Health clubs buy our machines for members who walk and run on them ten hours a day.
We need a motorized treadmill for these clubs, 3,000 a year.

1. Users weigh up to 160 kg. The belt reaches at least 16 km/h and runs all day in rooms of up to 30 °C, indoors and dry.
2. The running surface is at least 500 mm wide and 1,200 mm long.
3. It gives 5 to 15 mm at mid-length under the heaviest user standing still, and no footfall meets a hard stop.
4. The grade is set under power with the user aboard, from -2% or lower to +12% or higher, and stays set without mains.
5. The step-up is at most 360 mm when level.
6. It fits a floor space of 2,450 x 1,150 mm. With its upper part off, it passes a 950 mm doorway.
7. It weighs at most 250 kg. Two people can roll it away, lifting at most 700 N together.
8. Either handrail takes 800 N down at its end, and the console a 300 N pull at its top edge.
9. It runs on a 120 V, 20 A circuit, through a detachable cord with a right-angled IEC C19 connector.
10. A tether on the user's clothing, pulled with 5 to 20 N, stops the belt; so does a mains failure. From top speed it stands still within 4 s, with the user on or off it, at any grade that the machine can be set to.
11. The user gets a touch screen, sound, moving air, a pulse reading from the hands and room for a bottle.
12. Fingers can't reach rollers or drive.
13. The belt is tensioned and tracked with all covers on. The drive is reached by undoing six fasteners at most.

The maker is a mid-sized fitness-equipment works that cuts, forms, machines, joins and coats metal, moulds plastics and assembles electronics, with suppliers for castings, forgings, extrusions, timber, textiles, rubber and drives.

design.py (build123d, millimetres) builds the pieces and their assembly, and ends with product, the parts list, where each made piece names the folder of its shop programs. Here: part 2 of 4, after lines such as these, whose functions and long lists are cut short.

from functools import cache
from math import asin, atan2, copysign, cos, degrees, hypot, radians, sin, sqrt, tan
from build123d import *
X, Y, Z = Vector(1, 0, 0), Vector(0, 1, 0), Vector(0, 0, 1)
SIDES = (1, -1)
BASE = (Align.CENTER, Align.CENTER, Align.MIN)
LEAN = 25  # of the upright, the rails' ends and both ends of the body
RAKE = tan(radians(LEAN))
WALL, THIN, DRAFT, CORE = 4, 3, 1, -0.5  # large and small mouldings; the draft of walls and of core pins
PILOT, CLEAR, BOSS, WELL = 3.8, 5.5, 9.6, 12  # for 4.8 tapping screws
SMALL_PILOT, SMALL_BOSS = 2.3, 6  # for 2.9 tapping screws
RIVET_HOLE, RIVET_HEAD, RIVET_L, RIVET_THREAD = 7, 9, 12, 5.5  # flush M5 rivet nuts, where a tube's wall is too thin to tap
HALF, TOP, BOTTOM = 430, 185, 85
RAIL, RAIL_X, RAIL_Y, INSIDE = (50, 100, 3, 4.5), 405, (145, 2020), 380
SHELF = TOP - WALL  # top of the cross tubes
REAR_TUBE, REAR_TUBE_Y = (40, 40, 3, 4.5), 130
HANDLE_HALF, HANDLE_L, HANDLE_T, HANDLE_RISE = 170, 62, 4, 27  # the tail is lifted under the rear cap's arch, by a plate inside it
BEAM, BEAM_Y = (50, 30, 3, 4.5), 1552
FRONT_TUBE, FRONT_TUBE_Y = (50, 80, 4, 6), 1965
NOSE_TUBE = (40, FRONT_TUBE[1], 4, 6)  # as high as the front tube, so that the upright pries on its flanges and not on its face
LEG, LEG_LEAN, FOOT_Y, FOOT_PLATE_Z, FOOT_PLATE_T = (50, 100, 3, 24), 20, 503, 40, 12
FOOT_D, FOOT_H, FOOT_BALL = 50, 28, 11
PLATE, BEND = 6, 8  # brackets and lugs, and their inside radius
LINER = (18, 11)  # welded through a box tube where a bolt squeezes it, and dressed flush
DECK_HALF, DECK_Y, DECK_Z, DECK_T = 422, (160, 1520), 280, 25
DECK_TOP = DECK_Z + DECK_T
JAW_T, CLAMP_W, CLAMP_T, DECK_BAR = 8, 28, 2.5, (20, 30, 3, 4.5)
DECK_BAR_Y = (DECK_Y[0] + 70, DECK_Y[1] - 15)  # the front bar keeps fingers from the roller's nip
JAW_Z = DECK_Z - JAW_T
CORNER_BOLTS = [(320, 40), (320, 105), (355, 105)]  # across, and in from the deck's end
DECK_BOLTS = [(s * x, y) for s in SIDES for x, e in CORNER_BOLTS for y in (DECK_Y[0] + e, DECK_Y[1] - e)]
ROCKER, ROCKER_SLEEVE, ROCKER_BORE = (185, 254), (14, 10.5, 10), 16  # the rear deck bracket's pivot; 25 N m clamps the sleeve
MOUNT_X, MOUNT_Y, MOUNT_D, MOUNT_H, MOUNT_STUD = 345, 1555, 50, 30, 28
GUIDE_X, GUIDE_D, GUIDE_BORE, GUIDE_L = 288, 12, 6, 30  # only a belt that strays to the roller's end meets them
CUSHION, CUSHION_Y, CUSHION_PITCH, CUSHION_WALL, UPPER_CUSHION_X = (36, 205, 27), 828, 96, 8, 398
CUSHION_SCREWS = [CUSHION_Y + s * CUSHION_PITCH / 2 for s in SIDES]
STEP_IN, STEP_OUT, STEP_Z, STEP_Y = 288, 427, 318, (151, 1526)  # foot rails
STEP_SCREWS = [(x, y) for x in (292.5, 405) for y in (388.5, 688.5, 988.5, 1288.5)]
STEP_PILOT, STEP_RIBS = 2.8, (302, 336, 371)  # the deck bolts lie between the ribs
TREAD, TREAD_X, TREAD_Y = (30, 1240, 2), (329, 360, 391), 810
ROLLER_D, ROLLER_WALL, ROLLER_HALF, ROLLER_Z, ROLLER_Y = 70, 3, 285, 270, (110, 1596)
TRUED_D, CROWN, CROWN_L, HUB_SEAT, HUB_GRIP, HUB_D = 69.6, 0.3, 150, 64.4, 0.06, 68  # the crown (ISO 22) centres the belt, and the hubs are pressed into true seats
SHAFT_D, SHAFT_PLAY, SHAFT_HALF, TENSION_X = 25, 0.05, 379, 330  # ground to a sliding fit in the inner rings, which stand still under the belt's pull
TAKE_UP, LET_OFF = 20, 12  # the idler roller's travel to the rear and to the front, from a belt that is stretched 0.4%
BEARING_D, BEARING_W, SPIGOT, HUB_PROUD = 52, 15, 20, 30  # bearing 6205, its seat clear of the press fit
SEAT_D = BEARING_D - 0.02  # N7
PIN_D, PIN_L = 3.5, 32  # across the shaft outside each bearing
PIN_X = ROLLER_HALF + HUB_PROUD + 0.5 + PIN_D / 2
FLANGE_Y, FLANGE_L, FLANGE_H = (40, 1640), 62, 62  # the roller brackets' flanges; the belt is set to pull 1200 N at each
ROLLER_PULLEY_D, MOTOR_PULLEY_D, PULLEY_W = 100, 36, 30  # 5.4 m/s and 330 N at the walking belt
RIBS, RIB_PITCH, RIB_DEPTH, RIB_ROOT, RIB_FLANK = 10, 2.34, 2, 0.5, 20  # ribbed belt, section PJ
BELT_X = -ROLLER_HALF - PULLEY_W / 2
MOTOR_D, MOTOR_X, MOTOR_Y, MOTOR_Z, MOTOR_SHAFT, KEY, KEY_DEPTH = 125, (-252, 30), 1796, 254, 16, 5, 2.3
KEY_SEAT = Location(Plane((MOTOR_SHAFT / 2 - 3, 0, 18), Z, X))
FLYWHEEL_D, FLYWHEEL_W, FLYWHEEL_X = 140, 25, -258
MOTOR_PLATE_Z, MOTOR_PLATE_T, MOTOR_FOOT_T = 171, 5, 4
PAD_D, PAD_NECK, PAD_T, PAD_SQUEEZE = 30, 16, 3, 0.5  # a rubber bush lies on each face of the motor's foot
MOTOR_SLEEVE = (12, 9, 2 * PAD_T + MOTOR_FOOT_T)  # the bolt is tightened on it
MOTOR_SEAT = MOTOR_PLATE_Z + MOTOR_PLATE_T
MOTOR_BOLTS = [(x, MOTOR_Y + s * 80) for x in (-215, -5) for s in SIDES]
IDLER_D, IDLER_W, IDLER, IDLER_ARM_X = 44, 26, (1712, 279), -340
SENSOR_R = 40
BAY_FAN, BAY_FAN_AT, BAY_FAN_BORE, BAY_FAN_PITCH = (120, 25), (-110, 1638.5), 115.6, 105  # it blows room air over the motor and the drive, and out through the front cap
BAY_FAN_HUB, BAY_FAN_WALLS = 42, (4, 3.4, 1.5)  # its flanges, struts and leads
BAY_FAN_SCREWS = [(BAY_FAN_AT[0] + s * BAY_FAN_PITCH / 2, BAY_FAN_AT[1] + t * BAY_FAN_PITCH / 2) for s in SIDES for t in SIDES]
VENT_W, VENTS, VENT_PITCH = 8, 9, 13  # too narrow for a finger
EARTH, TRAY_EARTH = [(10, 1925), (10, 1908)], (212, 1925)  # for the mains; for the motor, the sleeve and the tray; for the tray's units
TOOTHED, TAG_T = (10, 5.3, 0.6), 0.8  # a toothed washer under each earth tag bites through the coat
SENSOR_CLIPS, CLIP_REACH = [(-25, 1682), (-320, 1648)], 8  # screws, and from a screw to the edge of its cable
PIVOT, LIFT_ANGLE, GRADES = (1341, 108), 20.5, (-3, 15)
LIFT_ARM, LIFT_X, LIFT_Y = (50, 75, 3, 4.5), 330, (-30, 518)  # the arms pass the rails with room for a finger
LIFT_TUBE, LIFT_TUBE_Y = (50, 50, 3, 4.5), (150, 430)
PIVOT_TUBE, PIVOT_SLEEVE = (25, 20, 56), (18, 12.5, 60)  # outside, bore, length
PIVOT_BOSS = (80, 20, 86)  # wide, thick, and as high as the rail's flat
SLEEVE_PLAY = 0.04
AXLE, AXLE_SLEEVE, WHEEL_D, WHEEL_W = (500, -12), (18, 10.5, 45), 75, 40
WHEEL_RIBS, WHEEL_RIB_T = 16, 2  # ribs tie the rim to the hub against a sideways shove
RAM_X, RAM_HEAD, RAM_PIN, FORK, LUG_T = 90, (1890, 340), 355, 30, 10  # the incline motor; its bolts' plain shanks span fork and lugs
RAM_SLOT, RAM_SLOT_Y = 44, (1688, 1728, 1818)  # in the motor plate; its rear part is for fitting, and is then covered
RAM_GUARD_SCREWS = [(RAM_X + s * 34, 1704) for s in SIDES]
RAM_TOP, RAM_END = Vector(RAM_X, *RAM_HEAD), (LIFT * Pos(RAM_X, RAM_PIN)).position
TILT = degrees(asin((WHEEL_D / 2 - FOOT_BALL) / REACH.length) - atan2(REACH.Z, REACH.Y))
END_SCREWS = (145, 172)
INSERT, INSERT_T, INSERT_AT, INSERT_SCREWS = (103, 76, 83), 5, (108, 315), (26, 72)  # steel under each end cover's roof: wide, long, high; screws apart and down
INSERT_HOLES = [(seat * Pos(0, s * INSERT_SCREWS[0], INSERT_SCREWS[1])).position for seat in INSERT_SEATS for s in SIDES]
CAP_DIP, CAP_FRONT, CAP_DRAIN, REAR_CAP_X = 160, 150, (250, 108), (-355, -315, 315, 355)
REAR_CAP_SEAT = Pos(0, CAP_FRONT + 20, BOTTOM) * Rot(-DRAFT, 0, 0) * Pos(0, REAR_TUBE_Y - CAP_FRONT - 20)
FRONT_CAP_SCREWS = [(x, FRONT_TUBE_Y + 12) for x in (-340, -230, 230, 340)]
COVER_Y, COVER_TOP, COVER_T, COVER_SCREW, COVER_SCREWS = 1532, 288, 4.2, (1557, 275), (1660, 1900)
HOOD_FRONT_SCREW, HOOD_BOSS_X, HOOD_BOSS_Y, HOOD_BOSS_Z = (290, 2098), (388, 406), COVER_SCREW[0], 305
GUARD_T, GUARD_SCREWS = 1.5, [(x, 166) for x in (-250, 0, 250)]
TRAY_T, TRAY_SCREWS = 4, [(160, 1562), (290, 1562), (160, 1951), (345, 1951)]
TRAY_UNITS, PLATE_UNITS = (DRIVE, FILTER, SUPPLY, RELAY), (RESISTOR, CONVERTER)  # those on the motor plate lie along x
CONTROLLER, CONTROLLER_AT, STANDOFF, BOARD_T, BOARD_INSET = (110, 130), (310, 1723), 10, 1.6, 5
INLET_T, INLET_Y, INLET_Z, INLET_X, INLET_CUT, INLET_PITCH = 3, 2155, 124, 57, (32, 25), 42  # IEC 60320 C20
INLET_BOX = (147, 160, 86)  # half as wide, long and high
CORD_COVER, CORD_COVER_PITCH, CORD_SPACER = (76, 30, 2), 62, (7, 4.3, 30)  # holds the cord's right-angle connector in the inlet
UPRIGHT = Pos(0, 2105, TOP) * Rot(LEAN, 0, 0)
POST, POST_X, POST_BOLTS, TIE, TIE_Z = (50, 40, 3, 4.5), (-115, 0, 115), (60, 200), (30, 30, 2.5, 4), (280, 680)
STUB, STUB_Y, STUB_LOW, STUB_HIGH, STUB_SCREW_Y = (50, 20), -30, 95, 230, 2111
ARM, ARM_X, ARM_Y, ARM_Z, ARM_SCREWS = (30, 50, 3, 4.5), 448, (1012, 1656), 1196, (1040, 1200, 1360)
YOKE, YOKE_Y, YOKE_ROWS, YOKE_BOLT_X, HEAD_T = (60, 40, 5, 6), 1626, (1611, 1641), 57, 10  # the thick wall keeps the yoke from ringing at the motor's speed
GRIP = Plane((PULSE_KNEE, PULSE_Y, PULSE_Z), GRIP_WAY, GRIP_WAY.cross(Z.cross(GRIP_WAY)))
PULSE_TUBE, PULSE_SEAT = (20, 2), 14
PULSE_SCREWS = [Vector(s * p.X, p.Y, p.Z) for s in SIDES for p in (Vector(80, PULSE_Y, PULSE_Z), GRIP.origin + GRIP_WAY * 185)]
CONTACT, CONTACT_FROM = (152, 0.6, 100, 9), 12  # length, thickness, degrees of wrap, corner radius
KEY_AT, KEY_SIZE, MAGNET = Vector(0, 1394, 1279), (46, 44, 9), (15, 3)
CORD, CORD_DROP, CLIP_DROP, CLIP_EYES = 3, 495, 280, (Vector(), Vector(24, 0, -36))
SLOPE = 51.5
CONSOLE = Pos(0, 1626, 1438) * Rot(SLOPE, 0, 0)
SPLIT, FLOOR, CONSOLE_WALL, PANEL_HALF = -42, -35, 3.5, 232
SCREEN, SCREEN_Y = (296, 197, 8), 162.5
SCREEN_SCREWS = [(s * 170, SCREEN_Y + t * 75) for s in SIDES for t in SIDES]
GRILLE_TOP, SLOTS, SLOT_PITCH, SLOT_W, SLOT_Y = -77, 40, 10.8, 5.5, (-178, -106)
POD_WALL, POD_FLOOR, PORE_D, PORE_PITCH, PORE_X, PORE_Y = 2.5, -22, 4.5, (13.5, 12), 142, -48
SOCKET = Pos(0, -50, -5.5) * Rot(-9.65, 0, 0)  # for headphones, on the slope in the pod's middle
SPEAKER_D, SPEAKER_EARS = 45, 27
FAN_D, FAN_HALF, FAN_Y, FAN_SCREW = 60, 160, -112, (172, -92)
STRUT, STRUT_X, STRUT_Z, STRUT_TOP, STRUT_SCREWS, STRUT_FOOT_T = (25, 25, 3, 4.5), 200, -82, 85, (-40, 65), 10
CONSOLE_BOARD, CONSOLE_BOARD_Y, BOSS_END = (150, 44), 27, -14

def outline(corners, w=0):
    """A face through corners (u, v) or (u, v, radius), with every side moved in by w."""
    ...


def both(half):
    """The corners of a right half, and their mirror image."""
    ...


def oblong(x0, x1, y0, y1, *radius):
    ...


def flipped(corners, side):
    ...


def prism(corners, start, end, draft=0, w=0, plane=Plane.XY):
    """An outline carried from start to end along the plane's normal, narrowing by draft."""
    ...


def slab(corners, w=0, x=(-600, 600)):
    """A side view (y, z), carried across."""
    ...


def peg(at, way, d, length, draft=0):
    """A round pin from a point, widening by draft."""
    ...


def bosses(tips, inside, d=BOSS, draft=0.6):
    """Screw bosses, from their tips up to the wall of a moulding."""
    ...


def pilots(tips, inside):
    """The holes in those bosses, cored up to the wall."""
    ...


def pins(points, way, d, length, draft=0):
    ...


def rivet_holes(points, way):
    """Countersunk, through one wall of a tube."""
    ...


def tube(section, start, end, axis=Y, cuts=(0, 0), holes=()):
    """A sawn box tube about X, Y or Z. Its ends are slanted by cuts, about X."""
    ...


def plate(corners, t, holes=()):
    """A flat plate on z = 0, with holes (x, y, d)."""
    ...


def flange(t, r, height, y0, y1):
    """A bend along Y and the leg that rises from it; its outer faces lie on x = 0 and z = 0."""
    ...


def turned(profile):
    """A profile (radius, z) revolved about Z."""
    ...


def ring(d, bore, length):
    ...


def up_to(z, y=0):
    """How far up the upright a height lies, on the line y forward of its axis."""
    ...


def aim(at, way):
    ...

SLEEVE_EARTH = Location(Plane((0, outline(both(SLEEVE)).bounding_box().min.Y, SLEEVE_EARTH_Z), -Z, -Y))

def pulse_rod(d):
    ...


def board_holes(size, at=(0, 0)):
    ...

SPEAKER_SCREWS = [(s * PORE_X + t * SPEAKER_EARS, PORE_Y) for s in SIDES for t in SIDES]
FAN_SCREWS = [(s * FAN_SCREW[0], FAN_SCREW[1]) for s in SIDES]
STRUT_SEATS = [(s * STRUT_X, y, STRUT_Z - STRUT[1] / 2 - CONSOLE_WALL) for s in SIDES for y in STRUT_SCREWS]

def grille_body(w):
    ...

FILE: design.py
def make_grille():
    tips = [(*p, FLOOR) for p in FAN_SCREWS]
    slot = prism(oblong(-SLOT_W / 2, SLOT_W / 2, *SLOT_Y), -30, 40, DRAFT * 0.75, -0.5)
    with BuildPart() as grille:
        add(grille_body(0))
        add(grille_body(THIN), mode=Mode.SUBTRACT)
        with GridLocations(SLOT_PITCH, 0, SLOTS, 1):
            add(slot, mode=Mode.SUBTRACT)
        add(bosses(tips, grille_body(THIN * 0.7)))
        add(pilots(tips, grille_body(THIN * 0.6)), mode=Mode.SUBTRACT)
    return grille.part


@cache
def speaker_pod_body(w):
    hollow = [Pos(0, 0, z - w) * outline(oblong(-x, x, -140, y), -w * 0.8) for z, x, y in ((POD_FLOOR, 214, -22), (1, 221, -6))]
    with BuildPart() as body:
        add(prism(oblong(-290, 290, -130, 50), -90, -w))
        add(Solid.make_loft([face.outer_wire() for face in hollow], ruled=True), mode=Mode.SUBTRACT)
        add(prism(oblong(-70, 70, -130, -14, 4), -30, 10, 5, w) & slab([(-140, -50), (-140, 9.8), (0, -14), (0, -50)], w))
    return body.part


def make_speaker_pod():
    tips = [(*p, FLOOR) for p in SPEAKER_SCREWS]
    with BuildPart() as pod:
        add(prism(oblong(0.5 - PANEL_HALF, PANEL_HALF - 0.5, GRILLE_TOP + 0.5, -0.5), 2, -30, DRAFT))
        add(speaker_pod_body(0), mode=Mode.INTERSECT)
        add(speaker_pod_body(POD_WALL), mode=Mode.SUBTRACT)
        with Locations(*[(s * PORE_X, PORE_Y, POD_FLOOR) for s in SIDES]), GridLocations(*PORE_PITCH, 10, 4):
            Cylinder(PORE_D / 2, 2 * POD_WALL, mode=Mode.SUBTRACT)
        add(peg(SOCKET.position + Vector(0, -0.2, 2), -Z, 6.6, 8), mode=Mode.SUBTRACT)
        add(pins(tips, Z, SMALL_BOSS, POD_FLOOR - FLOOR - 1, 0.6))
        add(pins(tips, Z, SMALL_PILOT, POD_FLOOR - FLOOR - 2, CORE), mode=Mode.SUBTRACT)
    return pod.part


# Frame

RAIL_SCREWS = (*END_SCREWS, *CUSHION_SCREWS, *COVER_SCREWS)


def make_side_rail():
    return tube(RAIL, *RAIL_Y, Y, (LEAN, LEAN), rivet_holes([(0, y, RAIL[1] / 2) for y in RAIL_SCREWS], -Z))


def make_rear_tube():
    return tube(REAR_TUBE, PLATE - INSIDE, INSIDE - PLATE, X, holes=rivet_holes([(x, 0, -REAR_TUBE[1] / 2) for x in REAR_CAP_X], Z))


def make_handle_plate():
    return plate(oblong(-HANDLE_HALF, HANDLE_HALF, -HANDLE_L, 0, 2), HANDLE_T)


def make_beam():
    guard = rivet_holes([(x, -BEAM[0] / 2, z - SHELF + BEAM[1] / 2) for x, z in GUARD_SCREWS], Y)
    return tube(BEAM, -INSIDE, INSIDE, X, holes=guard + rivet_holes([(x, y - BEAM_Y, BEAM[1] / 2) for x, y in TRAY_SCREWS[:2]], -Z))


def make_front_tube():
    screws = [(x, y - FRONT_TUBE_Y, FRONT_TUBE[1] / 2) for x, y in FRONT_CAP_SCREWS + TRAY_SCREWS[2:]]
    return tube(FRONT_TUBE, -INSIDE, INSIDE, X, holes=rivet_holes(screws, -Z))


def make_nose_tube():
    stub = UPRIGHT.position.Y + (WALL + NOSE_TUBE[1] / 2) * RAKE + (STUB_Y - STUB[1] / 2) / cos(radians(LEAN))
    return tube(NOSE_TUBE, FRONT_TUBE_Y + FRONT_TUBE[0] / 2, stub, Y, (0, LEAN), [peg((0, 2040, 0), -Z, 6.6, 40)])


def make_stub():
    low = up_to(STUB_LOW, STUB_Y)
    with BuildPart() as stub:
        with BuildSketch(Plane.XY.offset(low - 10)):
            Rectangle(*STUB)
        extrude(amount=STUB_HIGH - low + 10)
        split(bisect_by=Plane((0, 0, low), z_dir=Z.rotate(Axis.X, -LEAN)))
        add(pins([(0, -STUB[1] / 2, z) for z in POST_BOLTS], Y, 10, STUB[1]), mode=Mode.SUBTRACT)
        add(peg((0, STUB_SCREW_Y, STUB_LOW), Z, 5, 12).moved((UPRIGHT * Pos(0, STUB_Y)).inverse()), mode=Mode.SUBTRACT)
    return stub.part


def make_leg():
    return tube(LEG, 0, (BOTTOM - FOOT_PLATE_Z - FOOT_PLATE_T) / cos(radians(LEG_LEAN)), Z, (LEG_LEAN, LEG_LEAN))


def make_foot_plate():
    return plate(oblong(-25, 25, -54, 54, 24), FOOT_PLATE_T, [(0, 0, 12)])


def roller_bracket(end, corners, holes, mirrored):
    """A web drawn as a side view, with a flange for the screw that draws the roller's shaft."""
    way = -1 if end else 1
    with BuildPart() as bracket:
        add(plate([(way * (y - FLANGE_Y[end]), z, *r) for y, z, *r in corners], PLATE, [(way * (y - FLANGE_Y[end]), z, d) for y, z, d in holes]))
        add(flange(PLATE, BEND, FLANGE_L, ROLLER_Z - FLANGE_H / 2, ROLLER_Z + FLANGE_H / 2))
        add(peg((0, ROLLER_Z, INSIDE - TENSION_X), X, 11, PLATE), mode=Mode.SUBTRACT)
        if mirrored:
            mirror(about=Plane.XZ, mode=Mode.REPLACE)
    return bracket.part


def make_rear_bracket(side):
    y, high, ledge = FLANGE_Y[0] + BEND + PLATE, ROLLER_Z + FLANGE_H / 2, ROLLER_Z - SHAFT_D / 2
    near, far = ROLLER_Y[0] - SHAFT_D / 2 - TAKE_UP, ROLLER_Y[0] + SHAFT_D / 2 + LET_OFF
    corners = [(y, high - FLANGE_H - 20), (y, high), (near, high), (near, ledge, 5), (far, ledge, 5), (far, JAW_Z - 3, 3), (205, JAW_Z - 3, 12),
               (205, 89.5), (113, 89.5), (113, 135), (123, 150), (123, 192, 5), (66, 192)]
    return roller_bracket(0, corners, [(*ROCKER, 10.5)] + [(p.Y, p.Z, 6) for p in INSERT_HOLES[:2]], side > 0)


def make_insert_bracket():
    (wide, long, high), t = INSERT, INSERT_T
    with BuildPart() as bracket:
        add(plate([(2 * t, -long / 2), (wide, -long / 2, 6), (wide, long / 2, 6), (2 * t, long / 2)], t))
        add(flange(t, t, high, -long / 2, long / 2))
        add(pins([(0, s * INSERT_SCREWS[0], INSERT_SCREWS[1]) for s in SIDES], X, 6.6, t), mode=Mode.SUBTRACT)
    return bracket.part


def make_front_bracket(side):
    y, high, ledge = FLANGE_Y[1] - BEND - PLATE, ROLLER_Z + FLANGE_H / 2, ROLLER_Z - SHAFT_D / 2
    near, far, beam = ROLLER_Y[1] + SHAFT_D / 2 + 1, ROLLER_Y[1] - SHAFT_D / 2 - 1, BEAM_Y + BEAM[0] / 2 + 5
    corners = [(y, 120), (y, high), (near, high), (near, ledge, 5), (far, ledge, 5), (far, 280), (1570, 280), (1542, 230), (1542, SHELF), (beam, SHELF), (beam, 120)]
    return roller_bracket(1, corners, [(ROLLER_Y[1], ROLLER_Z - SENSOR_R, 8)] * (side < 0), side < 0)


def make_mount_post():
    high = JAW_Z - MOUNT_H - SHELF
    with BuildPart() as post:
        Cylinder(15, high, align=BASE)
        add(peg((0, 0, high), -Z, 10, MOUNT_STUD + 6), mode=Mode.SUBTRACT)
    return post.part


def make_pivot_boss():
    wide, thick, high = PIVOT_BOSS
    low = (TOP + BOTTOM - high) / 2 - PIVOT[1]
    return plate(oblong(-wide / 2, wide / 2, low, low + high), thick, [(0, 0, 12)])


def unit_screws(unit, way=Y):
    return [Vector(*unit[:2]) + way * (s * (unit[2] / 2 + 6)) for s in SIDES]

def make_motor_plate():
    holes = [(*p, 9) for p in MOTOR_BOLTS] + [(*p, 5) for p in EARTH + SENSOR_CLIPS + RAM_GUARD_SCREWS] + [(*p, CLEAR) for p in BAY_FAN_SCREWS]
    holes += [(p.X, p.Y, 4) for unit in PLATE_UNITS for p in unit_screws(unit, X)]
    left, rear, front = PLATE + 1 - INSIDE, BEAM_Y + BEAM[0] / 2, FRONT_TUBE_Y - FRONT_TUBE[0] / 2
    notches = [(RAM_X + s * (FORK + LUG_T) / 2 + x, *p) for s in SIDES for x, *p in ((6, front), (6, 1900, 3), (-6, 1900, 3), (-6, front))]  # for the ram's head lugs
    with BuildPart() as floor:
        add(plate([(left, rear), (140, rear), (140, front), *notches, (left, front)], MOTOR_PLATE_T, holes))
        with BuildSketch():
            add(outline(oblong(RAM_X - RAM_SLOT / 2, RAM_X + RAM_SLOT / 2, *RAM_SLOT_Y[::2], 3)))
            for x in (VENT_PITCH * (k - VENTS // 2) for k in range(VENTS)):
                with Locations((BAY_FAN_AT[0] + x, BAY_FAN_AT[1])):
                    RectangleRounded(VENT_W, round(sqrt(BAY_FAN_BORE ** 2 - 4 * x * x)) - 6, 2)
        extrude(amount=MOTOR_PLATE_T, mode=Mode.SUBTRACT)
    return floor.part


def make_ram_guard():
    return plate(oblong(RAM_X - RAM_SLOT, RAM_X + RAM_SLOT, RAM_SLOT_Y[0] - 8, RAM_SLOT_Y[1], 4), GUARD_T, [(*p, CLEAR) for p in RAM_GUARD_SCREWS])


def make_idler_arm():
    y, z = IDLER
    with BuildPart() as arm:
        add(plate([(y - 28, MOTOR_SEAT), (y + 28, MOTOR_SEAT), (y + 18, z + 30, 12), (y - 18, z + 30, 12)], PLATE))
        with BuildSketch(Pos(y, z)):
            SlotOverall(36, 10.5, rotation=90)
        extrude(amount=PLATE, mode=Mode.SUBTRACT)
    return arm.part


def make_head_lug():
    """It stands on the front tube and reaches down its rear face."""
    (y, z), back, low = RAM_HEAD, FRONT_TUBE_Y - FRONT_TUBE[0] / 2, SHELF - FRONT_TUBE[1] + 6
    saddle = [(back - 18, low, 6), (back, low), (back, SHELF), (FRONT_TUBE_Y + 21, SHELF)]
    return plate(saddle + [(y + 14, z + 28, 16), (y - 27, z + 12, 16), (y + 8, z - 50, 40), (y + 14, SHELF, 60)], LUG_T, [(y, z, 12.4)])


def make_tray():
    holes = [(*p, CLEAR) for p in TRAY_SCREWS] + [(p.X, p.Y, 4) for unit in TRAY_UNITS for p in unit_screws(unit)]
    holes += [(*p, 3) for p in board_holes(CONTROLLER, CONTROLLER_AT)] + [(*TRAY_EARTH, 5)]
    return plate([(142, 1552, 4), (314, 1552, 4), (314, 1580, 4), (371, 1580, 4), (371, 1961, 4), (142, 1961, 4)], TRAY_T, holes)


def make_guard():
    return plate(both([(378, 156, 3), (378, 262, 3), (284, 262, 3), (284, 224, 6)]), GUARD_T, [(*p, CLEAR) for p in GUARD_SCREWS])


def make_inlet_bracket():
    """A box under and beside the terminals and their leads; the front tube closes it at the rear, and the front cap above."""
    (half, long, high), t, level = INLET_BOX, INLET_T, INLET_Z - STUB_LOW + INLET_T
    foot = half - 2 * t
    wall = split(Pos(0, half) * Rot(0, 0, -90) * flange(t, t, high, 3 * t, long), Plane((0, 0, 45), z_dir=X.rotate(Axis.Y, LEAN)))  # clear of the front cap
    with BuildPart() as bracket:
        add(plate(oblong(2 * t, long, -foot, foot), t, [(INLET_Y - STUB_SCREW_Y, x, CLEAR) for x in POST_X[::2]]))
        add([flange(t, t, 55, -foot, foot), wall, wall.mirror(Plane.XZ)])
        with BuildSketch(Plane.YZ):
            with Locations(*[(s * INLET_X, level) for s in SIDES]):
                RectangleRounded(*INLET_CUT, 2)
                with GridLocations(INLET_PITCH, 0, 2, 1):
                    Circle(1.5)
            with Locations((INLET_X, level)), GridLocations(CORD_COVER_PITCH, 0, 2, 1):
                Circle(2)
        extrude(amount=t, mode=Mode.SUBTRACT)
    return bracket.part


def make_cord_cover():
    wide, high, t = CORD_COVER
    return plate(oblong(-wide / 2, wide / 2, -high / 2, high / 2, 6), t, [(s * CORD_COVER_PITCH / 2, 0, 4.5) for s in SIDES])


COVER_SLOPE = (COVER_SCREW[1] - TOP) * tan(radians(0.55))
HOOD_BRACKET_X = STEP_OUT - COVER_T + COVER_SLOPE - 0.1


def make_hood_bracket():
    t, drop = THIN, HOOD_BOSS_Z - COVER_SCREW[1]
    with BuildPart() as bracket:
        add(plate([(2 * t, -8), (44, -8, 4), (44, 8, 4), (2 * t, 8)], t, [(HOOD_BRACKET_X - x, 0, CLEAR) for x in HOOD_BOSS_X]))
        add(flange(t, t, drop + 7, -8, 8))
        add(peg((0, 0, drop), X, CLEAR, t), mode=Mode.SUBTRACT)
    return bracket.part


# Lift frame

def make_lift_arm():
    half = LIFT_ARM[0] / 2
    return tube(LIFT_ARM, *LIFT_Y, holes=[peg((-half, 0, 0), X, PIVOT_TUBE[0], 2 * half), peg((-half, *AXLE), X, LINER[0], 2 * half)])


def make_lift_tube():
    half = LIFT_X - LIFT_ARM[0] / 2
    return tube(LIFT_TUBE, -half, half, X, holes=[peg((0, 0, 0), -Z, 6.6, 30)])


def make_fork_lug():
    face = LIFT_TUBE_Y[1] - LIFT_TUBE[0] / 2
    return plate([(face, -20), (face, 20), (RAM_PIN - 20, 20, 18), (RAM_PIN - 20, -20, 18)], LUG_T, [(RAM_PIN, 0, 12.4)])


def make_liner(length):
    return ring(*LINER, length)


def make_pivot_tube():
    return ring(*PIVOT_TUBE)


def make_sleeve_bush(d, bore, length):
    with BuildPart() as sleeve:
        add(ring(d - SLEEVE_PLAY, bore, length))
        chamfer(sleeve.edges().filter_by(GeomType.CIRCLE).group_by(SortBy.RADIUS)[-1].sort_by(Axis.Z)[-1], 0.5)
    return sleeve.part


def make_wheel():
    r, bore, hub = WHEEL_D / 2, AXLE_SLEEVE[0] / 2 + 0.1, AXLE_SLEEVE[2] / 2 - 0.3
    half = [(bore + 0.25, hub), (bore + 3, hub), (bore + 3.4, 1.8, 1), (r - 3.6, 1.8, 1), (r - 3.2, WHEEL_W / 2), (r - 0.6, WHEEL_W / 2, 1.5)]
    rib = prism(oblong(bore + 2, r - 2, -WHEEL_RIB_T / 2, WHEEL_RIB_T / 2), 0, WHEEL_W / 2 - 5, DRAFT)
    with BuildPart() as wheel:
        add(turned([(bore, 0)] + half + [(r + 0.1, 0, 250)] + [(c[0], -c[1], *c[2:]) for c in reversed(half)]))
        with PolarLocations(0, WHEEL_RIBS):
            add([rib, rib.mirror(Plane.XY)])
    return wheel.part


# Deck and rollers

def make_deck():
    with BuildPart() as deck:
        with Locations((0, sum(DECK_Y) / 2)):
            Box(2 * DECK_HALF, DECK_Y[1] - DECK_Y[0], DECK_T, align=BASE)
        add(pins(DECK_BOLTS, Z, 10.5, DECK_T) + pins(STEP_SCREWS + flipped(STEP_SCREWS, -1), Z, 4.5, DECK_T), mode=Mode.SUBTRACT)
        add(pins([(s * UPPER_CUSHION_X, y) for s in SIDES for y in CUSHION_SCREWS], Z, 3.4, 20), mode=Mode.SUBTRACT)
    return deck.part


def make_jaw(ear):
    """Under a corner of the deck; the front ones reach forward onto the rubber mounts."""
    reach, r = DECK_Y[1] - MOUNT_Y, MOUNT_D / 2
    tongue = [(MOUNT_X - r, reach + 20, 10), (MOUNT_X - r, reach - 18, 14), (MOUNT_X + r, reach - 18, 14), (MOUNT_X + r, reach + 20, 10)] * ear
    return plate([(300, 5, 5)] + tongue + [(400, 5, 5), (400, 125, 5), (300, 125, 5)], JAW_T, [(*p, 11) for p in CORNER_BOLTS] + [(MOUNT_X, reach, 11)] * ear)


def make_clamp_plate():
    """Under two of a corner's bolts; the third has a wide washer."""
    x = CORNER_BOLTS[0][0]
    return plate(oblong(x - CLAMP_W / 2, x + CLAMP_W / 2, 15, 125, 5), CLAMP_T, [(*p, 11) for p in CORNER_BOLTS[:2]])


def make_deck_bar(guides):
    return tube(DECK_BAR, -362, 362, X, holes=rivet_holes([(s * GUIDE_X, 0, -DECK_BAR[1] / 2) for s in SIDES], Z) * guides)


def make_rocker_lug():
    y, z = ROCKER
    return plate([(y - 17, JAW_Z), (y - 17, z - 16, 14), (y + 17, z - 16, 14), (y + 17, JAW_Z)], PLATE, [(y, z, ROCKER_BORE)])


def make_belt_guide():
    return ring(GUIDE_D, GUIDE_BORE, GUIDE_L)


def foot_rail_section():
    """It stands on three ribs and on two lands for its screws, and bends with the deck."""
    a, b, low, high, t = STEP_IN, STEP_OUT, DECK_TOP, STEP_Z, THIN
    legs = [p for x0, x1 in [(x, x + t) for x in STEP_RIBS] + [(400.5, 409.5)] for p in ((x0, high - t, 1), (x0, low), (x1, low), (x1, high - t, 1))]
    return outline([(a, low), (a + 9, low), (a + 9, high - t, 1), *legs, (b - t, high - t, 5), (b - t, 292), (b, 292), (b, high, 8), (a, high, 3)])


def make_foot_rail():
    half = (STEP_Y[1] - STEP_Y[0]) / 2
    with BuildPart() as rail:
        extrude(Plane.XZ * foot_rail_section(), half, both=True)
        add(pins([(x, y - STEP_Y[0] - half, DECK_TOP) for x, y in STEP_SCREWS], Z, STEP_PILOT, 11.5), mode=Mode.SUBTRACT)
    return rail.part


def make_tread():
    with BuildPart() as tread:
        with BuildSketch():
            SlotOverall(TREAD[1], TREAD[0], rotation=90)
        extrude(amount=TREAD[2])
    return tread.part


ROLLER_FACE = [(TRUED_D / 2 - CROWN, 0), (TRUED_D / 2, CROWN_L), (TRUED_D / 2, 2 * ROLLER_HALF - CROWN_L), (TRUED_D / 2 - CROWN, 2 * ROLLER_HALF)]


def make_roller_tube():
    seat = [(ROLLER_D / 2 - ROLLER_WALL, SPIGOT + 1), (HUB_SEAT / 2, SPIGOT + 1), (HUB_SEAT / 2, 0)]
    return turned(ROLLER_FACE + [(r, 2 * ROLLER_HALF - z) for r, z in reversed(seat)] + seat)


def make_roller_shaft():
    with BuildPart() as shaft:
        add(peg((-SHAFT_HALF, 0, 0), X, SHAFT_D - SHAFT_PLAY, 2 * SHAFT_HALF))
        add(pins(across(PIN_X, 0, -SHAFT_D), Z, PIN_D, 2 * SHAFT_D), mode=Mode.SUBTRACT)
        add(pins([(s * TENSION_X, -SHAFT_D, 0) for s in SIDES], Y, 10, 2 * SHAFT_D), mode=Mode.SUBTRACT)
    return shaft.part


SPACER_L = FLANGE_Y[1] - PLATE - ROLLER_Y[1] - SHAFT_D / 2
HUB_R, HUB_BORE = (HUB_SEAT + HUB_GRIP) / 2, 22.5
HUB_SPIGOT = [(HUB_R - 0.5, -SPIGOT), (HUB_R, 1.5 - SPIGOT), (HUB_R, 0)]


def bearing_seat(face):
    r = SEAT_D / 2
    return [(r + 0.5, face), (r, face - 0.5), (r, face - BEARING_W), (HUB_BORE, face - BEARING_W), (HUB_BORE, -SPIGOT)]


def rib_grooves(middle):
    return [middle + (k - (RIBS - 1) / 2) * RIB_PITCH for k in range(RIBS)]


def ribbed(d, middle):
    mouth = RIB_ROOT / 2 + RIB_DEPTH * tan(radians(RIB_FLANK))
    groove = ((0, -mouth), (RIB_DEPTH, -RIB_ROOT / 2), (RIB_DEPTH, RIB_ROOT / 2), (0, mouth))
    return [(d / 2 - depth, z + along) for z in rib_grooves(middle) for depth, along in groove]


def make_hub():
    return turned(HUB_SPIGOT + [(HUB_D / 2, 0), (HUB_D / 2, HUB_PROUD)] + bearing_seat(HUB_PROUD))


def make_roller_pulley():
    r = ROLLER_PULLEY_D / 2
    with BuildPart() as pulley:
        add(turned(HUB_SPIGOT + [(r, 0)] + ribbed(2 * r, PULLEY_W / 2) + [(r, PULLEY_W)] + bearing_seat(PULLEY_W)))
        add(peg((SENSOR_R, 0, PULLEY_W), -Z, 8.1, 3), mode=Mode.SUBTRACT)
    return pulley.part


MOTOR_PULLEY_L = FLYWHEEL_X - BELT_X + PULLEY_W / 2


def make_motor_pulley():
    r, bore, long = MOTOR_PULLEY_D / 2, MOTOR_SHAFT / 2, MOTOR_PULLEY_L
    with BuildPart() as pulley:
        add(turned([(bore, 0), (FLYWHEEL_D / 2, 0), (FLYWHEEL_D / 2, FLYWHEEL_W), (r, FLYWHEEL_W)] + ribbed(2 * r, long - PULLEY_W / 2) + [(r, long), (bore, long)]))
        Box(bore + KEY_DEPTH, KEY, long, align=(Align.MIN, Align.CENTER, Align.MIN), mode=Mode.SUBTRACT)  # DIN 6885
    return pulley.part


def make_motor_pad():
    """Its shoulder lies on z = 0, its neck in the foot's hole. Drawn free: the bolt squeezes it to the sleeve's length."""
    bore, neck, top = MOTOR_SLEEVE[0] / 2, -MOTOR_FOOT_T / 2, PAD_T + PAD_SQUEEZE
    return turned([(bore, neck), (PAD_NECK / 2, neck), (PAD_NECK / 2, 0), (PAD_D / 2, 0), (PAD_D / 2, top), (bore, top)])


def make_motor_sleeve():
    return ring(*MOTOR_SLEEVE)


# Upright, handrail frame and console frame

def make_post():
    return tube(POST, 25, up_to(ARM_Z - HEAD_T), Z, (0, -LEAN), pins([(0, -POST[1] / 2, z) for z in POST_BOLTS], Y, LINER[0], POST[1]))


def make_tie():
    half = (POST_X[2] - POST[0]) / 2
    return tube(TIE, -half, half, X, holes=rivet_holes([(0, -TIE[0] / 2, 0)], Y))


YOKE_BOLTS = [(s * YOKE_BOLT_X, y) for s in SIDES for y in YOKE_ROWS]
STRUT_BOLTS = [(s * STRUT_X, y) for s in SIDES for y in YOKE_ROWS]
YOKE_TOP = ARM_Z + YOKE[1]


def make_head_plate():
    half = POST_X[2] + POST[0] / 2
    return plate(both([(half, 1597, 2), (half, 1654, 2), (half - 14, 1654, 3), (half - 14, 1665, 2)]), HEAD_T, [(*p, 10) for p in YOKE_BOLTS])


def make_yoke():
    half = ARM_X - ARM[0] / 2
    return tube(YOKE, -half, half, X, holes=pins([(x, y - YOKE_Y, -YOKE[1] / 2) for x, y in YOKE_BOLTS + STRUT_BOLTS], Z, LINER[0], YOKE[1]))


def make_arm():
    return tube(ARM, *ARM_Y, holes=pins([(0, y, -ARM[1] / 2) for y in ARM_SCREWS], Z, CLEAR, ARM[1]))


def make_pulse_tube():
    d, wall = PULSE_TUBE
    with BuildPart() as bar:
        add(pulse_rod(d))
        add([pulse_rod(d - 2 * wall)] + pins([p - Z * d for p in PULSE_SCREWS], Z, CLEAR, 2 * d), mode=Mode.SUBTRACT)
    return bar.part


def make_strut():
    foot = (YOKE_TOP + STRUT_FOOT_T - CONSOLE.position.Z - STRUT_Z * cos(radians(SLOPE))) / sin(radians(SLOPE))
    return tube(STRUT, foot, STRUT_TOP, Y, (90 - SLOPE, 0), rivet_holes([(0, y, -STRUT[1] / 2) for y in STRUT_SCREWS], Z))


def make_strut_foot():
    return plate(oblong(-19, 19, 1551, YOKE_Y + YOKE[0] / 2, 4), STRUT_FOOT_T, [(0, y, 10) for y in YOKE_ROWS])


def make_board(size):
    return plate(oblong(-size[0] / 2, size[0] / 2, -size[1] / 2, size[1] / 2), BOARD_T, [(*p, 3.2) for p in board_holes(size)])

# Bought parts

FASTENERS = {
    "Foot nut": "ISO4035 M12", "Pivot bolt": "ISO4017 M12x80", "Pivot washer": "ISO7089 M12", "Axle bolt": "ISO7380 M10x110",
    "Axle nut": "ISO7040 M10", "Incline bolt": "ISO4014 M12x80", "Incline washer": "ISO7089 M12", "Incline nut": "ISO7040 M12", "Deck bolt": "ISO4017 M10x50", "Deck nut": "ISO7040 M10",
    "Rocker bolt": "ISO4017 M10x35", "Rocker washer": "ISO7089 M10", "Rocker nut": "ISO7040 M10", "Mount nut": "ISO7040 M10", "Guide screw": "ISO4762 M5x45",
    "Rail screw": "TAPPING 3.5x35", "Cushion screw": "ISO7380 M5x20", "Deck cushion screw": "TAPPING 4.8x25", "Tension screw": "ISO4762 M10x80", "Roller screw": "ISO4762 M10x50",
    "Motor bolt": "ISO4017 M8x30", "Motor nut": "ISO7040 M8", "Pulley screw": "ISO7380 M8x20", "Idler bolt": "ISO4017 M10x80", "Sensor nut": "ISO4035 M8",
    "Idler washer": "ISO7089 M10", "Idler nut": "ISO7040 M10", "Guard screw": "ISO7380 M5x16", "Tray screw": "ISO7380 M5x16", "Unit screw": "ISO7380 M4x8",
    "Sensor clip screw": "ISO7380 M5x8", "Ram guard screw": "ISO7380 M5x8", "Harness screw": "ISO7380 M5x16", "Sleeve earth screw": "TAPPING 4.8x9.5", "Hood nut": "ISO4032 M5",
    "Board screw": "ISO7380 M3x6", "Earth screw": "ISO7380 M5x10", "Inlet screw": "ISO7380 M3x8", "Inlet bracket screw": "ISO7380 M5x10",
    "Cord cover screw": "ISO7380 M4x40", "Bay fan screw": "TAPPING 4.8x16", "Insert screw": "ISO7380 M6x12",
    "Rear cap screw": "ISO7380 M5x16", "End cover screw": "ISO7380 M5x16", "Front cap screw": "ISO7380 M5x16", "Side cover screw": "ISO7380 M5x16",
    "Hood bracket screw": "TAPPING 4.8x16", "Hood side screw": "ISO7380 M5x12", "Hood front screw": "TAPPING 4.8x25", "Upright bolt": "ISO4017 M10x60",
    "Yoke bolt": "ISO4017 M10x55", "Strut bolt": "ISO4017 M10x55", "Strut washer": "ISO7089 M10",
    "Handrail screw": "TAPPING 4.8x70", "Cup screw": "TAPPING 4.8x16", "Collar screw": "TAPPING 4.8x19", "Pulse screw": "TAPPING 4.8x38", "Key plate": "ISO7089 M8",
    "Console screw": "ISO7380 M5x16", "Shell screw": "TAPPING 4.8x19", "Fan screw": "TAPPING 4.8x19", "Speaker screw": "TAPPING 2.9x13", "Screen screw": "TAPPING 2.9x9.5"}
HEXAGONS = {5: (8, 3.5, 4.7), 8: (13, 5.3, 9.2), 10: (16, 6.4, 11.4), 12: (18, 7.5, 14.4)}  # across flats, a head's height, a nut's height
WASHERS = {8: (16, 8.4, 1.6), 10: (20, 10.5, 2), 12: (24, 13, 2.5)}
LOCK_WASHERS = {4: (7.6, 4.1, 0.9), 5: (9.2, 5.1, 1.2), 8: (14.8, 8.1, 2), 10: (18.1, 10.2, 2.2), 12: (21.1, 12.2, 2.5)}  # DIN 127 B
WAVE_D, WAVE_BORE, WAVE_T = 10, 5.3, 0.5  # DIN 137, drawn pressed flat: it keeps a cover's screw tight as the plastic creeps


def hexagon(af, high):
    with BuildPart() as head:
        with BuildSketch():
            RegularPolygon(af / 2, 6, major_radius=False)
        extrude(amount=high)
    return head.part


@cache
def make_fastener(designation):
    kind, size = designation.split()
    d, *length = map(float, size.lstrip("M").split("x"))
    if kind == "ISO7089":
        return ring(*WASHERS[d])
    with BuildPart() as part:
        if not length:
            add(hexagon(HEXAGONS[d][0], d / 2 if kind == "ISO4035" else HEXAGONS[d][2]))
            Cylinder(d / 2, 3 * d, mode=Mode.SUBTRACT)
            return part.part
        tip = (0.4 * d, 0.8 * d) if kind == "TAPPING" else (0.06 * d, 0.06 * d)
        add(turned([(0, 0), (d / 2, 0), (d / 2, tip[1] - length[0]), (d / 2 - tip[0], -length[0]), (0, -length[0])]))
        if kind in ("ISO4014", "ISO4017"):
            add(hexagon(*HEXAGONS[d][:2]))
        else:
            r, high, round_off = {"ISO4762": (0.8, 1, 0.1), "ISO7380": (0.95 if d < 6 else 0.875, 0.55, 0.45), "TAPPING": (0.95, 0.83, 0.4)}[kind]
            add(turned([(0, 0), (r * d, 0), (r * d, high * d, round_off * d), (0, high * d)]))
            add(hexagon(0.62 * d, d).moved(Pos(0, 0, high * d / 2)), mode=Mode.SUBTRACT)
    return part.part


@cache
def make_lock_washer(d):
    """Drawn pressed flat."""
    with BuildPart() as washer:
        add(ring(*LOCK_WASHERS[d]))
        Box(d, 0.1 * d, d, align=(Align.MIN, Align.CENTER, Align.MIN), mode=Mode.SUBTRACT)
    return washer.part


def fasteners(name, points, way, lift=0):
    """Copies at the points, their heads toward way; a way along x points out from the middle. A size for a name gives lock washers."""
    part = make_lock_washer(name) if name in LOCK_WASHERS else make_fastener(FASTENERS[name])
    ways = [Vector(way.X * copysign(1, p[0] if isinstance(p, tuple) else p.X), way.Y, way.Z) for p in points]
    return [aim(Vector(p) + w * lift, w) * part for p, w in zip(points, ways)]


@cache
def make_rivet_nut():
    """Its head lies flush, on z = 0. The collar that it folds behind the wall is left off"""
    r, sunk, neck = RIVET_HOLE / 2, (RIVET_HEAD - RIVET_HOLE) / 2, RIVET_THREAD - RIVET_L
    return turned([(2.8, 0), (r + sunk, 0), (r, -sunk), (r, -RIVET_L), (2.5, -RIVET_L), (2.5, neck), (2.8, neck)])


def make_roller_pin():
    """A slotted spring pin, drawn squeezed into its hole."""
    with BuildPart() as pin:
        Cylinder(PIN_D / 2 + 0.02, PIN_L)
        Cylinder(PIN_D / 2 - 0.7, PIN_L, mode=Mode.SUBTRACT)
        Box(0.3, PIN_D, PIN_L, align=(Align.CENTER, Align.MIN, Align.CENTER), mode=Mode.SUBTRACT)
    return pin.part


def make_cable_clip(d):
    """A P-clip about its screw; the cable runs along y."""
    t, x = 1.2, CLIP_REACH + d / 2
    with BuildPart() as clip:
        add([plate(oblong(-5, x, -5, 5), 2 * t, [(0, 0, 5.3)]), peg((x, -5, d / 2 + t), Y, d + 2 * t, 10)])
        add(peg((x, -5, d / 2 + t), Y, d, 10), mode=Mode.SUBTRACT)
    return clip.part


def make_foot_stud():
    with BuildPart() as stud:
        Cylinder(6, 50, align=BASE)
        chamfer(stud.edges().sort_by(Axis.Z)[-1], 1.05)
        add(hexagon(17, 7).moved(Pos(0, 0, -7)))
        with Locations((0, 0, FOOT_BALL - FOOT_H)):
            Sphere(8)
            Cylinder(4.64, FOOT_H - FOOT_BALL, align=BASE)
    return stud.part


def make_foot_base():
    with BuildPart() as base:
        add(turned([(0, 0), (FOOT_D / 2, 0), (FOOT_D / 2, 4, 1.6), (13.6, 11.64), (11.52, 14.84), (0, 14.84)]).moved(Pos(0, 0, -FOOT_H)))
        with Locations((0, 0, FOOT_BALL - FOOT_H)):
            Sphere(8.1, mode=Mode.SUBTRACT)
    return base.part


def make_flanged_bush(bore, d, length, rim):
    """Sold 0.04 over size, for a reamed hole."""
    inner, outer = bore / 2 + 0.02, d / 2 + 0.02
    return turned([(inner, 1), (rim / 2, 1), (rim / 2, 0), (outer, 0), (outer, 1 - length), (inner, 1 - length)])


def make_mount():
    r, h, stud = MOUNT_D / 2, MOUNT_H, MOUNT_STUD
    return turned([(0, -stud), (5, -stud), (5, 0), (r, 0), (r, h), (5, h), (5, h + stud), (0, h + stud)])


def make_belt(wheels, t, width):
    """An endless belt about wheels (y, z, radius); a negative radius presses on its back."""
    def loop(grow):
        circles = [(Vector(y, z), r + grow - t * (r < 0)) for y, z, r in wheels]
        runs = []
        for (a, ra), (b, rb) in zip(circles, circles[1:] + circles[:1]):
            way = (b - a).normalized().rotate(Axis.Z, -degrees(asin((rb - ra) / (b - a).length)))
            runs.append((a + way.cross(Z) * ra, b + way.cross(Z) * rb, way))
        return Wire([e for (a, b, way), run in zip(runs, runs[1:] + runs[:1]) for e in (Edge.make_line(a, b), Edge.make_tangent_arc(b, way, run[0]))])
    with BuildPart() as belt:
        extrude(Face(loop(t), [loop(0)]), width / 2, both=True)
    return belt.part


def make_motor():
    rear, front = MOTOR_X
    foot = MOTOR_SEAT + PAD_T
    with BuildPart() as motor:
        add(peg((rear, MOTOR_Y, MOTOR_Z), X, MOTOR_D, front - rear))
        fillet(motor.edges().filter_by(GeomType.CIRCLE), 6)
        add(plate(oblong(rear + 20, front - 18, MOTOR_Y - 95, MOTOR_Y + 95, 6), MOTOR_FOOT_T, [(*p, PAD_NECK) for p in MOTOR_BOLTS]).moved(Pos(0, 0, foot)))
        add(prism(oblong(rear + 25, front - 25, MOTOR_Y - 35, MOTOR_Y + 35), foot, foot + 25))
        add(prism(oblong(front - 70, front - 20, MOTOR_Y - 20, MOTOR_Y + 20, 4), MOTOR_Z, MOTOR_Z + MOTOR_D / 2 + 15))
        add(peg((rear, MOTOR_Y, MOTOR_Z), X, 22.1, 60), mode=Mode.SUBTRACT)
    return motor.part


def make_bay_fan_frame():
    """Its outlet lies on z = 0."""
    (side, t), (rim, strut, wire) = BAY_FAN, BAY_FAN_WALLS
    reach = (BAY_FAN_BORE - BAY_FAN_HUB + 3) / 2
    with BuildPart() as frame:
        with BuildSketch(Plane.XY, Plane.XY.offset(t - rim)):
            RectangleRounded(side, side, 6.3)
        extrude(amount=rim)
        Cylinder(side / 2 - 0.2, t, align=BASE)
        Cylinder(BAY_FAN_BORE / 2, t, align=BASE, mode=Mode.SUBTRACT)
        Cylinder(BAY_FAN_HUB / 2, strut, align=BASE)
        with PolarLocations((BAY_FAN_HUB + reach) / 2 - 1, 4):
            Box(reach, 2 * wire + 1.4, strut, align=BASE)
        with GridLocations(BAY_FAN_PITCH, BAY_FAN_PITCH, 2, 2):
            Cylinder(4.3 / 2, t, align=BASE, mode=Mode.SUBTRACT)
        with Locations((0, 1 - (BAY_FAN_HUB + side) / 2, wire / 2)):
            Box(2 * wire + 0.1, side, wire + 0.1, mode=Mode.SUBTRACT)  # for its leads
    return frame.part


def make_bay_fan_rotor():
    low, high, tip = BAY_FAN_WALLS[1] + 0.4, BAY_FAN[1] - 0.5, BAY_FAN_BORE / 2 - 1.54
    with BuildPart() as blade:
        for r, lean in ((BAY_FAN_HUB / 2 - 0.6, 48), (tip + 2, 28)):
            half = 0.47 * (high - low - 0.8) / sin(radians(lean))
            with BuildSketch(Plane((r, 0, (low + high) / 2), Y.rotate(Axis.X, lean), X)):
                with BuildLine():
                    ThreePointArc((-half, 0), (0, 0.14 * half + 1.3), (half, 0))
                    ThreePointArc((half, 0), (0, 0.14 * half), (-half, 0))
                make_face()
        loft()
        add(peg((0, 0, low), Z, 2 * tip, high - low), mode=Mode.INTERSECT)
    with BuildPart() as rotor:
        add(turned([(0, low), (BAY_FAN_HUB / 2, low), (BAY_FAN_HUB / 2, high, 1.68), (0, high)]))
        with PolarLocations(0, 7):
            add(blade.part)
    return rotor.part


def make_motor_shaft():
    r, end = MOTOR_SHAFT / 2, MOTOR_PULLEY_L - 1  # short of the pulley, so that the washer clamps it
    with BuildPart() as shaft:
        add(turned([(0, -65.9), (11, -65.9), (11, 0), (r, 0), (r, end), (4, end), (4, end - 19), (0, end - 19)]))
        add(KEY_SEAT * make_shaft_key(), mode=Mode.SUBTRACT)
    return shaft.part


def make_shaft_key():
    with BuildPart() as key:
        with BuildSketch():
            SlotOverall(25, KEY)
        extrude(amount=KEY)
    return key.part


def make_idler_hub():
    reach = BELT_X - IDLER_ARM_X
    return turned([(5.25, -reach), (9, -reach), (9, -5), (11, -5), (11, 5), (9, 5), (9, 15), (5.25, 15)])


def make_idler_pulley():
    half = IDLER_W / 2
    return turned([(9.5, -half), (IDLER_D / 2, -half), (IDLER_D / 2, half), (9.5, half), (9.5, 5.05), (11.04, 5.05), (11.04, -5.05), (9.5, -5.05)])


def eye(at):
    return ring(28, 12.2, FORK - 0.6).moved(aim(Vector(at) - X * (FORK / 2 - 0.3), X))


def make_incline_motor():
    with BuildPart() as motor:
        add([eye((0, 0, 0)), prism(oblong(-12, 12, -10, 10), 8, 42), prism(oblong(-35, 35, -20, 97, 12), 42, 90)])
        add([peg((0, 0, 90), Z, 36, 190), peg((0, 62, 90), Z, 62, 110)])
        add(peg((0, 0, 60), Z, 28.1, 230), mode=Mode.SUBTRACT)
    return motor.part


def make_incline_rod():
    reach = (RAM_END - RAM_TOP).length
    with BuildPart() as rod:
        add([eye((0, 0, reach)), peg((0, 0, reach - 8), -Z, 28, 235)])
    return rod.part


def make_unit(unit):
    """An electric unit in its case, with a foot at each end and its terminals on top."""
    long, wide, high = unit[2:]
    with BuildPart() as case:
        add(plate(oblong(-wide / 2, wide / 2, -long / 2 - 12, long / 2 + 12, 2), 1.5, [(0, s * (long / 2 + 6), 4.5) for s in SIDES]))
        Box(wide, long, high, align=BASE)
        with Locations(*[(0, s * (long / 2 - 8), high) for s in SIDES]):
            Box(wide * 0.8, 12, 8, align=BASE)
    return case.part


def make_inlet(switch):
    wide, high = INLET_CUT
    with BuildPart() as inlet:
        add(plate(oblong(-27, 27, -15, 15, 4), 3, [(s * INLET_PITCH / 2, 0, 3.4) for s in SIDES]))
        add(prism(oblong(0.2 - wide / 2, wide / 2 - 0.2, 0.2 - high / 2, high / 2 - 0.2, 2), -24, 0))
        if switch:
            add(slab([(-9, 2), (-9, 5), (9, 9), (9, 2)], x=(-12, 12)))
        else:
            add(prism(oblong(-14.5, 14.5, -10.5, 10.5, 3), -17, 3), mode=Mode.SUBTRACT)
            with Locations((-6.5, -4, -17), (6.5, -4, -17), (0, 4, -17)):
                Box(5, 2, 14, align=BASE)
    return inlet.part


def make_standoff():
    with BuildPart() as standoff:
        add([hexagon(5.5, STANDOFF).rotate(Axis.Z, 30), peg((0, 0, 0), -Z, 2.35, 1), peg((0, 0, -0.75), -Z, 3, 5.25)])
        add(peg((0, 0, STANDOFF), -Z, 3, 6), mode=Mode.SUBTRACT)
    return standoff.part


def make_screen():
    wide, high, r = SCREEN
    with BuildPart() as screen:
        add(plate(oblong(-177, 177, SCREEN_Y - 95, SCREEN_Y + 95, 4), 1.5, [(*p, 3.4) for p in SCREEN_SCREWS]).moved(Pos(0, 0, BOSS_END - 1.5)))
        add(prism(oblong(-wide / 2 - 8, wide / 2 + 8, SCREEN_Y - high / 2 - 8, SCREEN_Y + high / 2 + 8), BOSS_END - 10, -CONSOLE_WALL - 1))
        add(prism(oblong(-wide / 2, wide / 2, SCREEN_Y - high / 2, SCREEN_Y + high / 2, r), -5, -0.3, w=1))
    return screen.part


def make_speaker():
    with BuildPart() as speaker:
        add(plate(oblong(-SPEAKER_EARS - 5, SPEAKER_EARS + 5, -SPEAKER_D / 2, SPEAKER_D / 2, 8), 1.5, [(s * SPEAKER_EARS, 0, 3.4) for s in SIDES]))
        add(turned([(0, 0), (21, 0), (14, 12), (16, 12), (16, 24), (0, 24)]))
        add(turned([(0, 0), (18, 0), (6, 7), (0, 5)]), mode=Mode.SUBTRACT)
    return speaker.part


def make_socket():
    with BuildPart() as socket:
        add([prism(oblong(-4.5, 4.5, -6, 4.5), 0, -10), peg((0, 0, 0), Z, 6, 4.5)])
        add(peg((0, 0, 4.5), -Z, 3.6, 14), mode=Mode.SUBTRACT)
    return socket.part


def make_socket_nut():
    with BuildPart() as nut:
        add(hexagon(8, 1.8))
        Cylinder(3, 4, mode=Mode.SUBTRACT)
    return nut.part


def make_fan():
    face, r = FLOOR - CONSOLE_WALL, FAN_D / 2
    with BuildPart() as fan:
        add(slab([(FAN_Y - r, face), (FAN_Y + r, face), (FAN_Y + r, face - FAN_D, 25), (FAN_Y - r, face - FAN_D, 25)], x=(-FAN_HALF, FAN_HALF)))
        add(plate(oblong(-FAN_SCREW[0] - 8, FAN_SCREW[0] + 8, FAN_Y - r, FAN_Y + r), 1.5, [(*p, CLEAR) for p in FAN_SCREWS]).moved(Pos(0, 0, face - 1.5)))
        add(prism(oblong(8 - FAN_HALF, FAN_HALF - 8, FAN_Y - 22, FAN_Y + 22), face - FAN_D, face), mode=Mode.SUBTRACT)
        add(peg((-FAN_HALF, FAN_Y, face - r), X, 38, 2 * FAN_HALF))
    return fan.part


def make_clip():
    with BuildPart() as clip:
        add(Solid.extrude(Plane.XZ.offset(-5) * outline([(-3, -3), (3, 2), (26, -36), (21, -39), (8, -17), (12, -38), (8, -39)]), -Y * 10))
        for eye in CLIP_EYES:
            add(peg(eye - Z * 4, Z, 9, 8))
            add(peg(eye - Z * 20, Z, CORD + 0.2, 40), mode=Mode.SUBTRACT)
    return clip.part


def lift_angle(grade):
    """How far the lift arms hang below the frame at a grade in per cent."""
    slope = atan2(grade, 100)
    drop = (PIVOT[0] - FOOT_Y) * sin(slope) + (PIVOT[1] - FOOT_BALL) * cos(slope) + FOOT_BALL - WHEEL_D / 2
    return degrees(slope + asin(drop / hypot(*AXLE)) + atan2(AXLE[1], AXLE[0]))


def ram_length(angle):
    return ((Pos(0, *PIVOT) * Rot(-angle, 0, 0) * Pos(RAM_X, RAM_PIN)).position - RAM_TOP).length


def across(x, y, z):
    return [(s * x, y, z) for s in SIDES]


def level(points, z):
    return [Vector(*tuple(p)[:2], z) for p in points]


def within(place, parts):
    return [place * part for part in parts]


def outward(x, y, z, part):
    return [aim(p, X * s) * part for p, s in zip(across(x, y, z), SIDES)]


if __name__ == "__main__":
    tray_top, lift_in, lug = SHELF + TRAY_T, LIFT_X - LIFT_ARM[0] / 2, RAM_X + FORK / 2
    corners = [Pos(0, DECK_Y[0]), Pos(0, DECK_Y[0]) * Rot(0, 180, 0), Pos(0, DECK_Y[1]) * Rot(180, 0, 0), Pos(0, DECK_Y[1]) * Rot(0, 0, 180)]
    on_corners = lambda part, z, t: [Pos(0, 0, z + t / 2) * place * Pos(0, 0, -t / 2) * part for place in corners]
    bearings = [aim((s * (ROLLER_HALF + HUB_PROUD), y, ROLLER_Z), -X * s) for y in ROLLER_Y for s in SIDES]
    post_bolts, guides = [(x, POST[1] / 2, z) for x in POST_X for z in POST_BOLTS], across(GUIDE_X, DECK_BAR_Y[1], JAW_Z - DECK_BAR[1])
    harness_clips, tag = [UPRIGHT * Location(Plane((POST_X[2] / 2, -TIE[0] / 2, z), X, -Y)) for z in TIE_Z], plate(oblong(-5, 18, -5, 5, 4), TAG_T, [(0, 0, 5.3)])
    earth_seats = [*map(Pos, level(EARTH, MOTOR_SEAT)), Pos(*TRAY_EARTH, tray_top), UPRIGHT * SLEEVE_EARTH]
    inlet_screws, tag_top, motor_top = across(POST_X[2], STUB_SCREW_Y, STUB_LOW - INLET_T), TOOTHED[2] + TAG_T, MOTOR_SEAT + MOTOR_SLEEVE[2]
    unit_seats = [p for unit in TRAY_UNITS for p in level(unit_screws(unit), tray_top)] + [p for unit in PLATE_UNITS for p in level(unit_screws(unit, X), MOTOR_SEAT)]
    cover_seats = {"Rear cap": [REAR_CAP_SEAT * aim((x, 0, 0), -Z) for x in REAR_CAP_X], "End cover": [Pos(p) for y in END_SCREWS for p in across(RAIL_X, y, TOP + THIN)],
                   "Front cap": [Pos(*p, TOP) for p in FRONT_CAP_SCREWS], "Side cover": [Pos(p) for y in COVER_SCREWS for p in across(RAIL_X, y, TOP + THIN)],
                   "Console": [CONSOLE * aim(p, -Z) for p in STRUT_SEATS]}
    cover_screws = lambda cover: [seat * Pos(0, 0, WAVE_T) * make_fastener(FASTENERS[f"{cover} screw"]) for seat in cover_seats[cover]]
    cord_cover = Location(Plane((INLET_X, INLET_Y + CORD_SPACER[2], INLET_Z), X, Y))
    bay_fan = Location(Plane((*BAY_FAN_AT, MOTOR_SEAT + BAY_FAN[1]), -Y, -Z))
    roller_pulley = Location(Plane((-ROLLER_HALF, ROLLER_Y[1], ROLLER_Z), -Z, -X))
    motor_pulley = Location(Plane((FLYWHEEL_X, MOTOR_Y, MOTOR_Z), Z, -X))

    idler, sleeve_in = aim((BELT_X, *IDLER), X), INSIDE - PIVOT_BOSS[1] - PIVOT_SLEEVE[2]
    inlets = [Location(Plane((s * INLET_X, INLET_Y, INLET_Z), X, Y)) for s in SIDES]
    grip = Location(GRIP) * Pos(CONTACT_FROM + CONTACT[0] / 2, 0)

    grips = [grip, Location(Plane(*[(-v.X, v.Y, v.Z) for v in (grip.position, GRIP.x_dir, GRIP.z_dir)])) * Rot(0, 0, 180)]
    cord = Pos(KEY_AT - Y * (KEY_SIZE[1] / 2 + 6)) * Rot(-TILT, 0, 0)
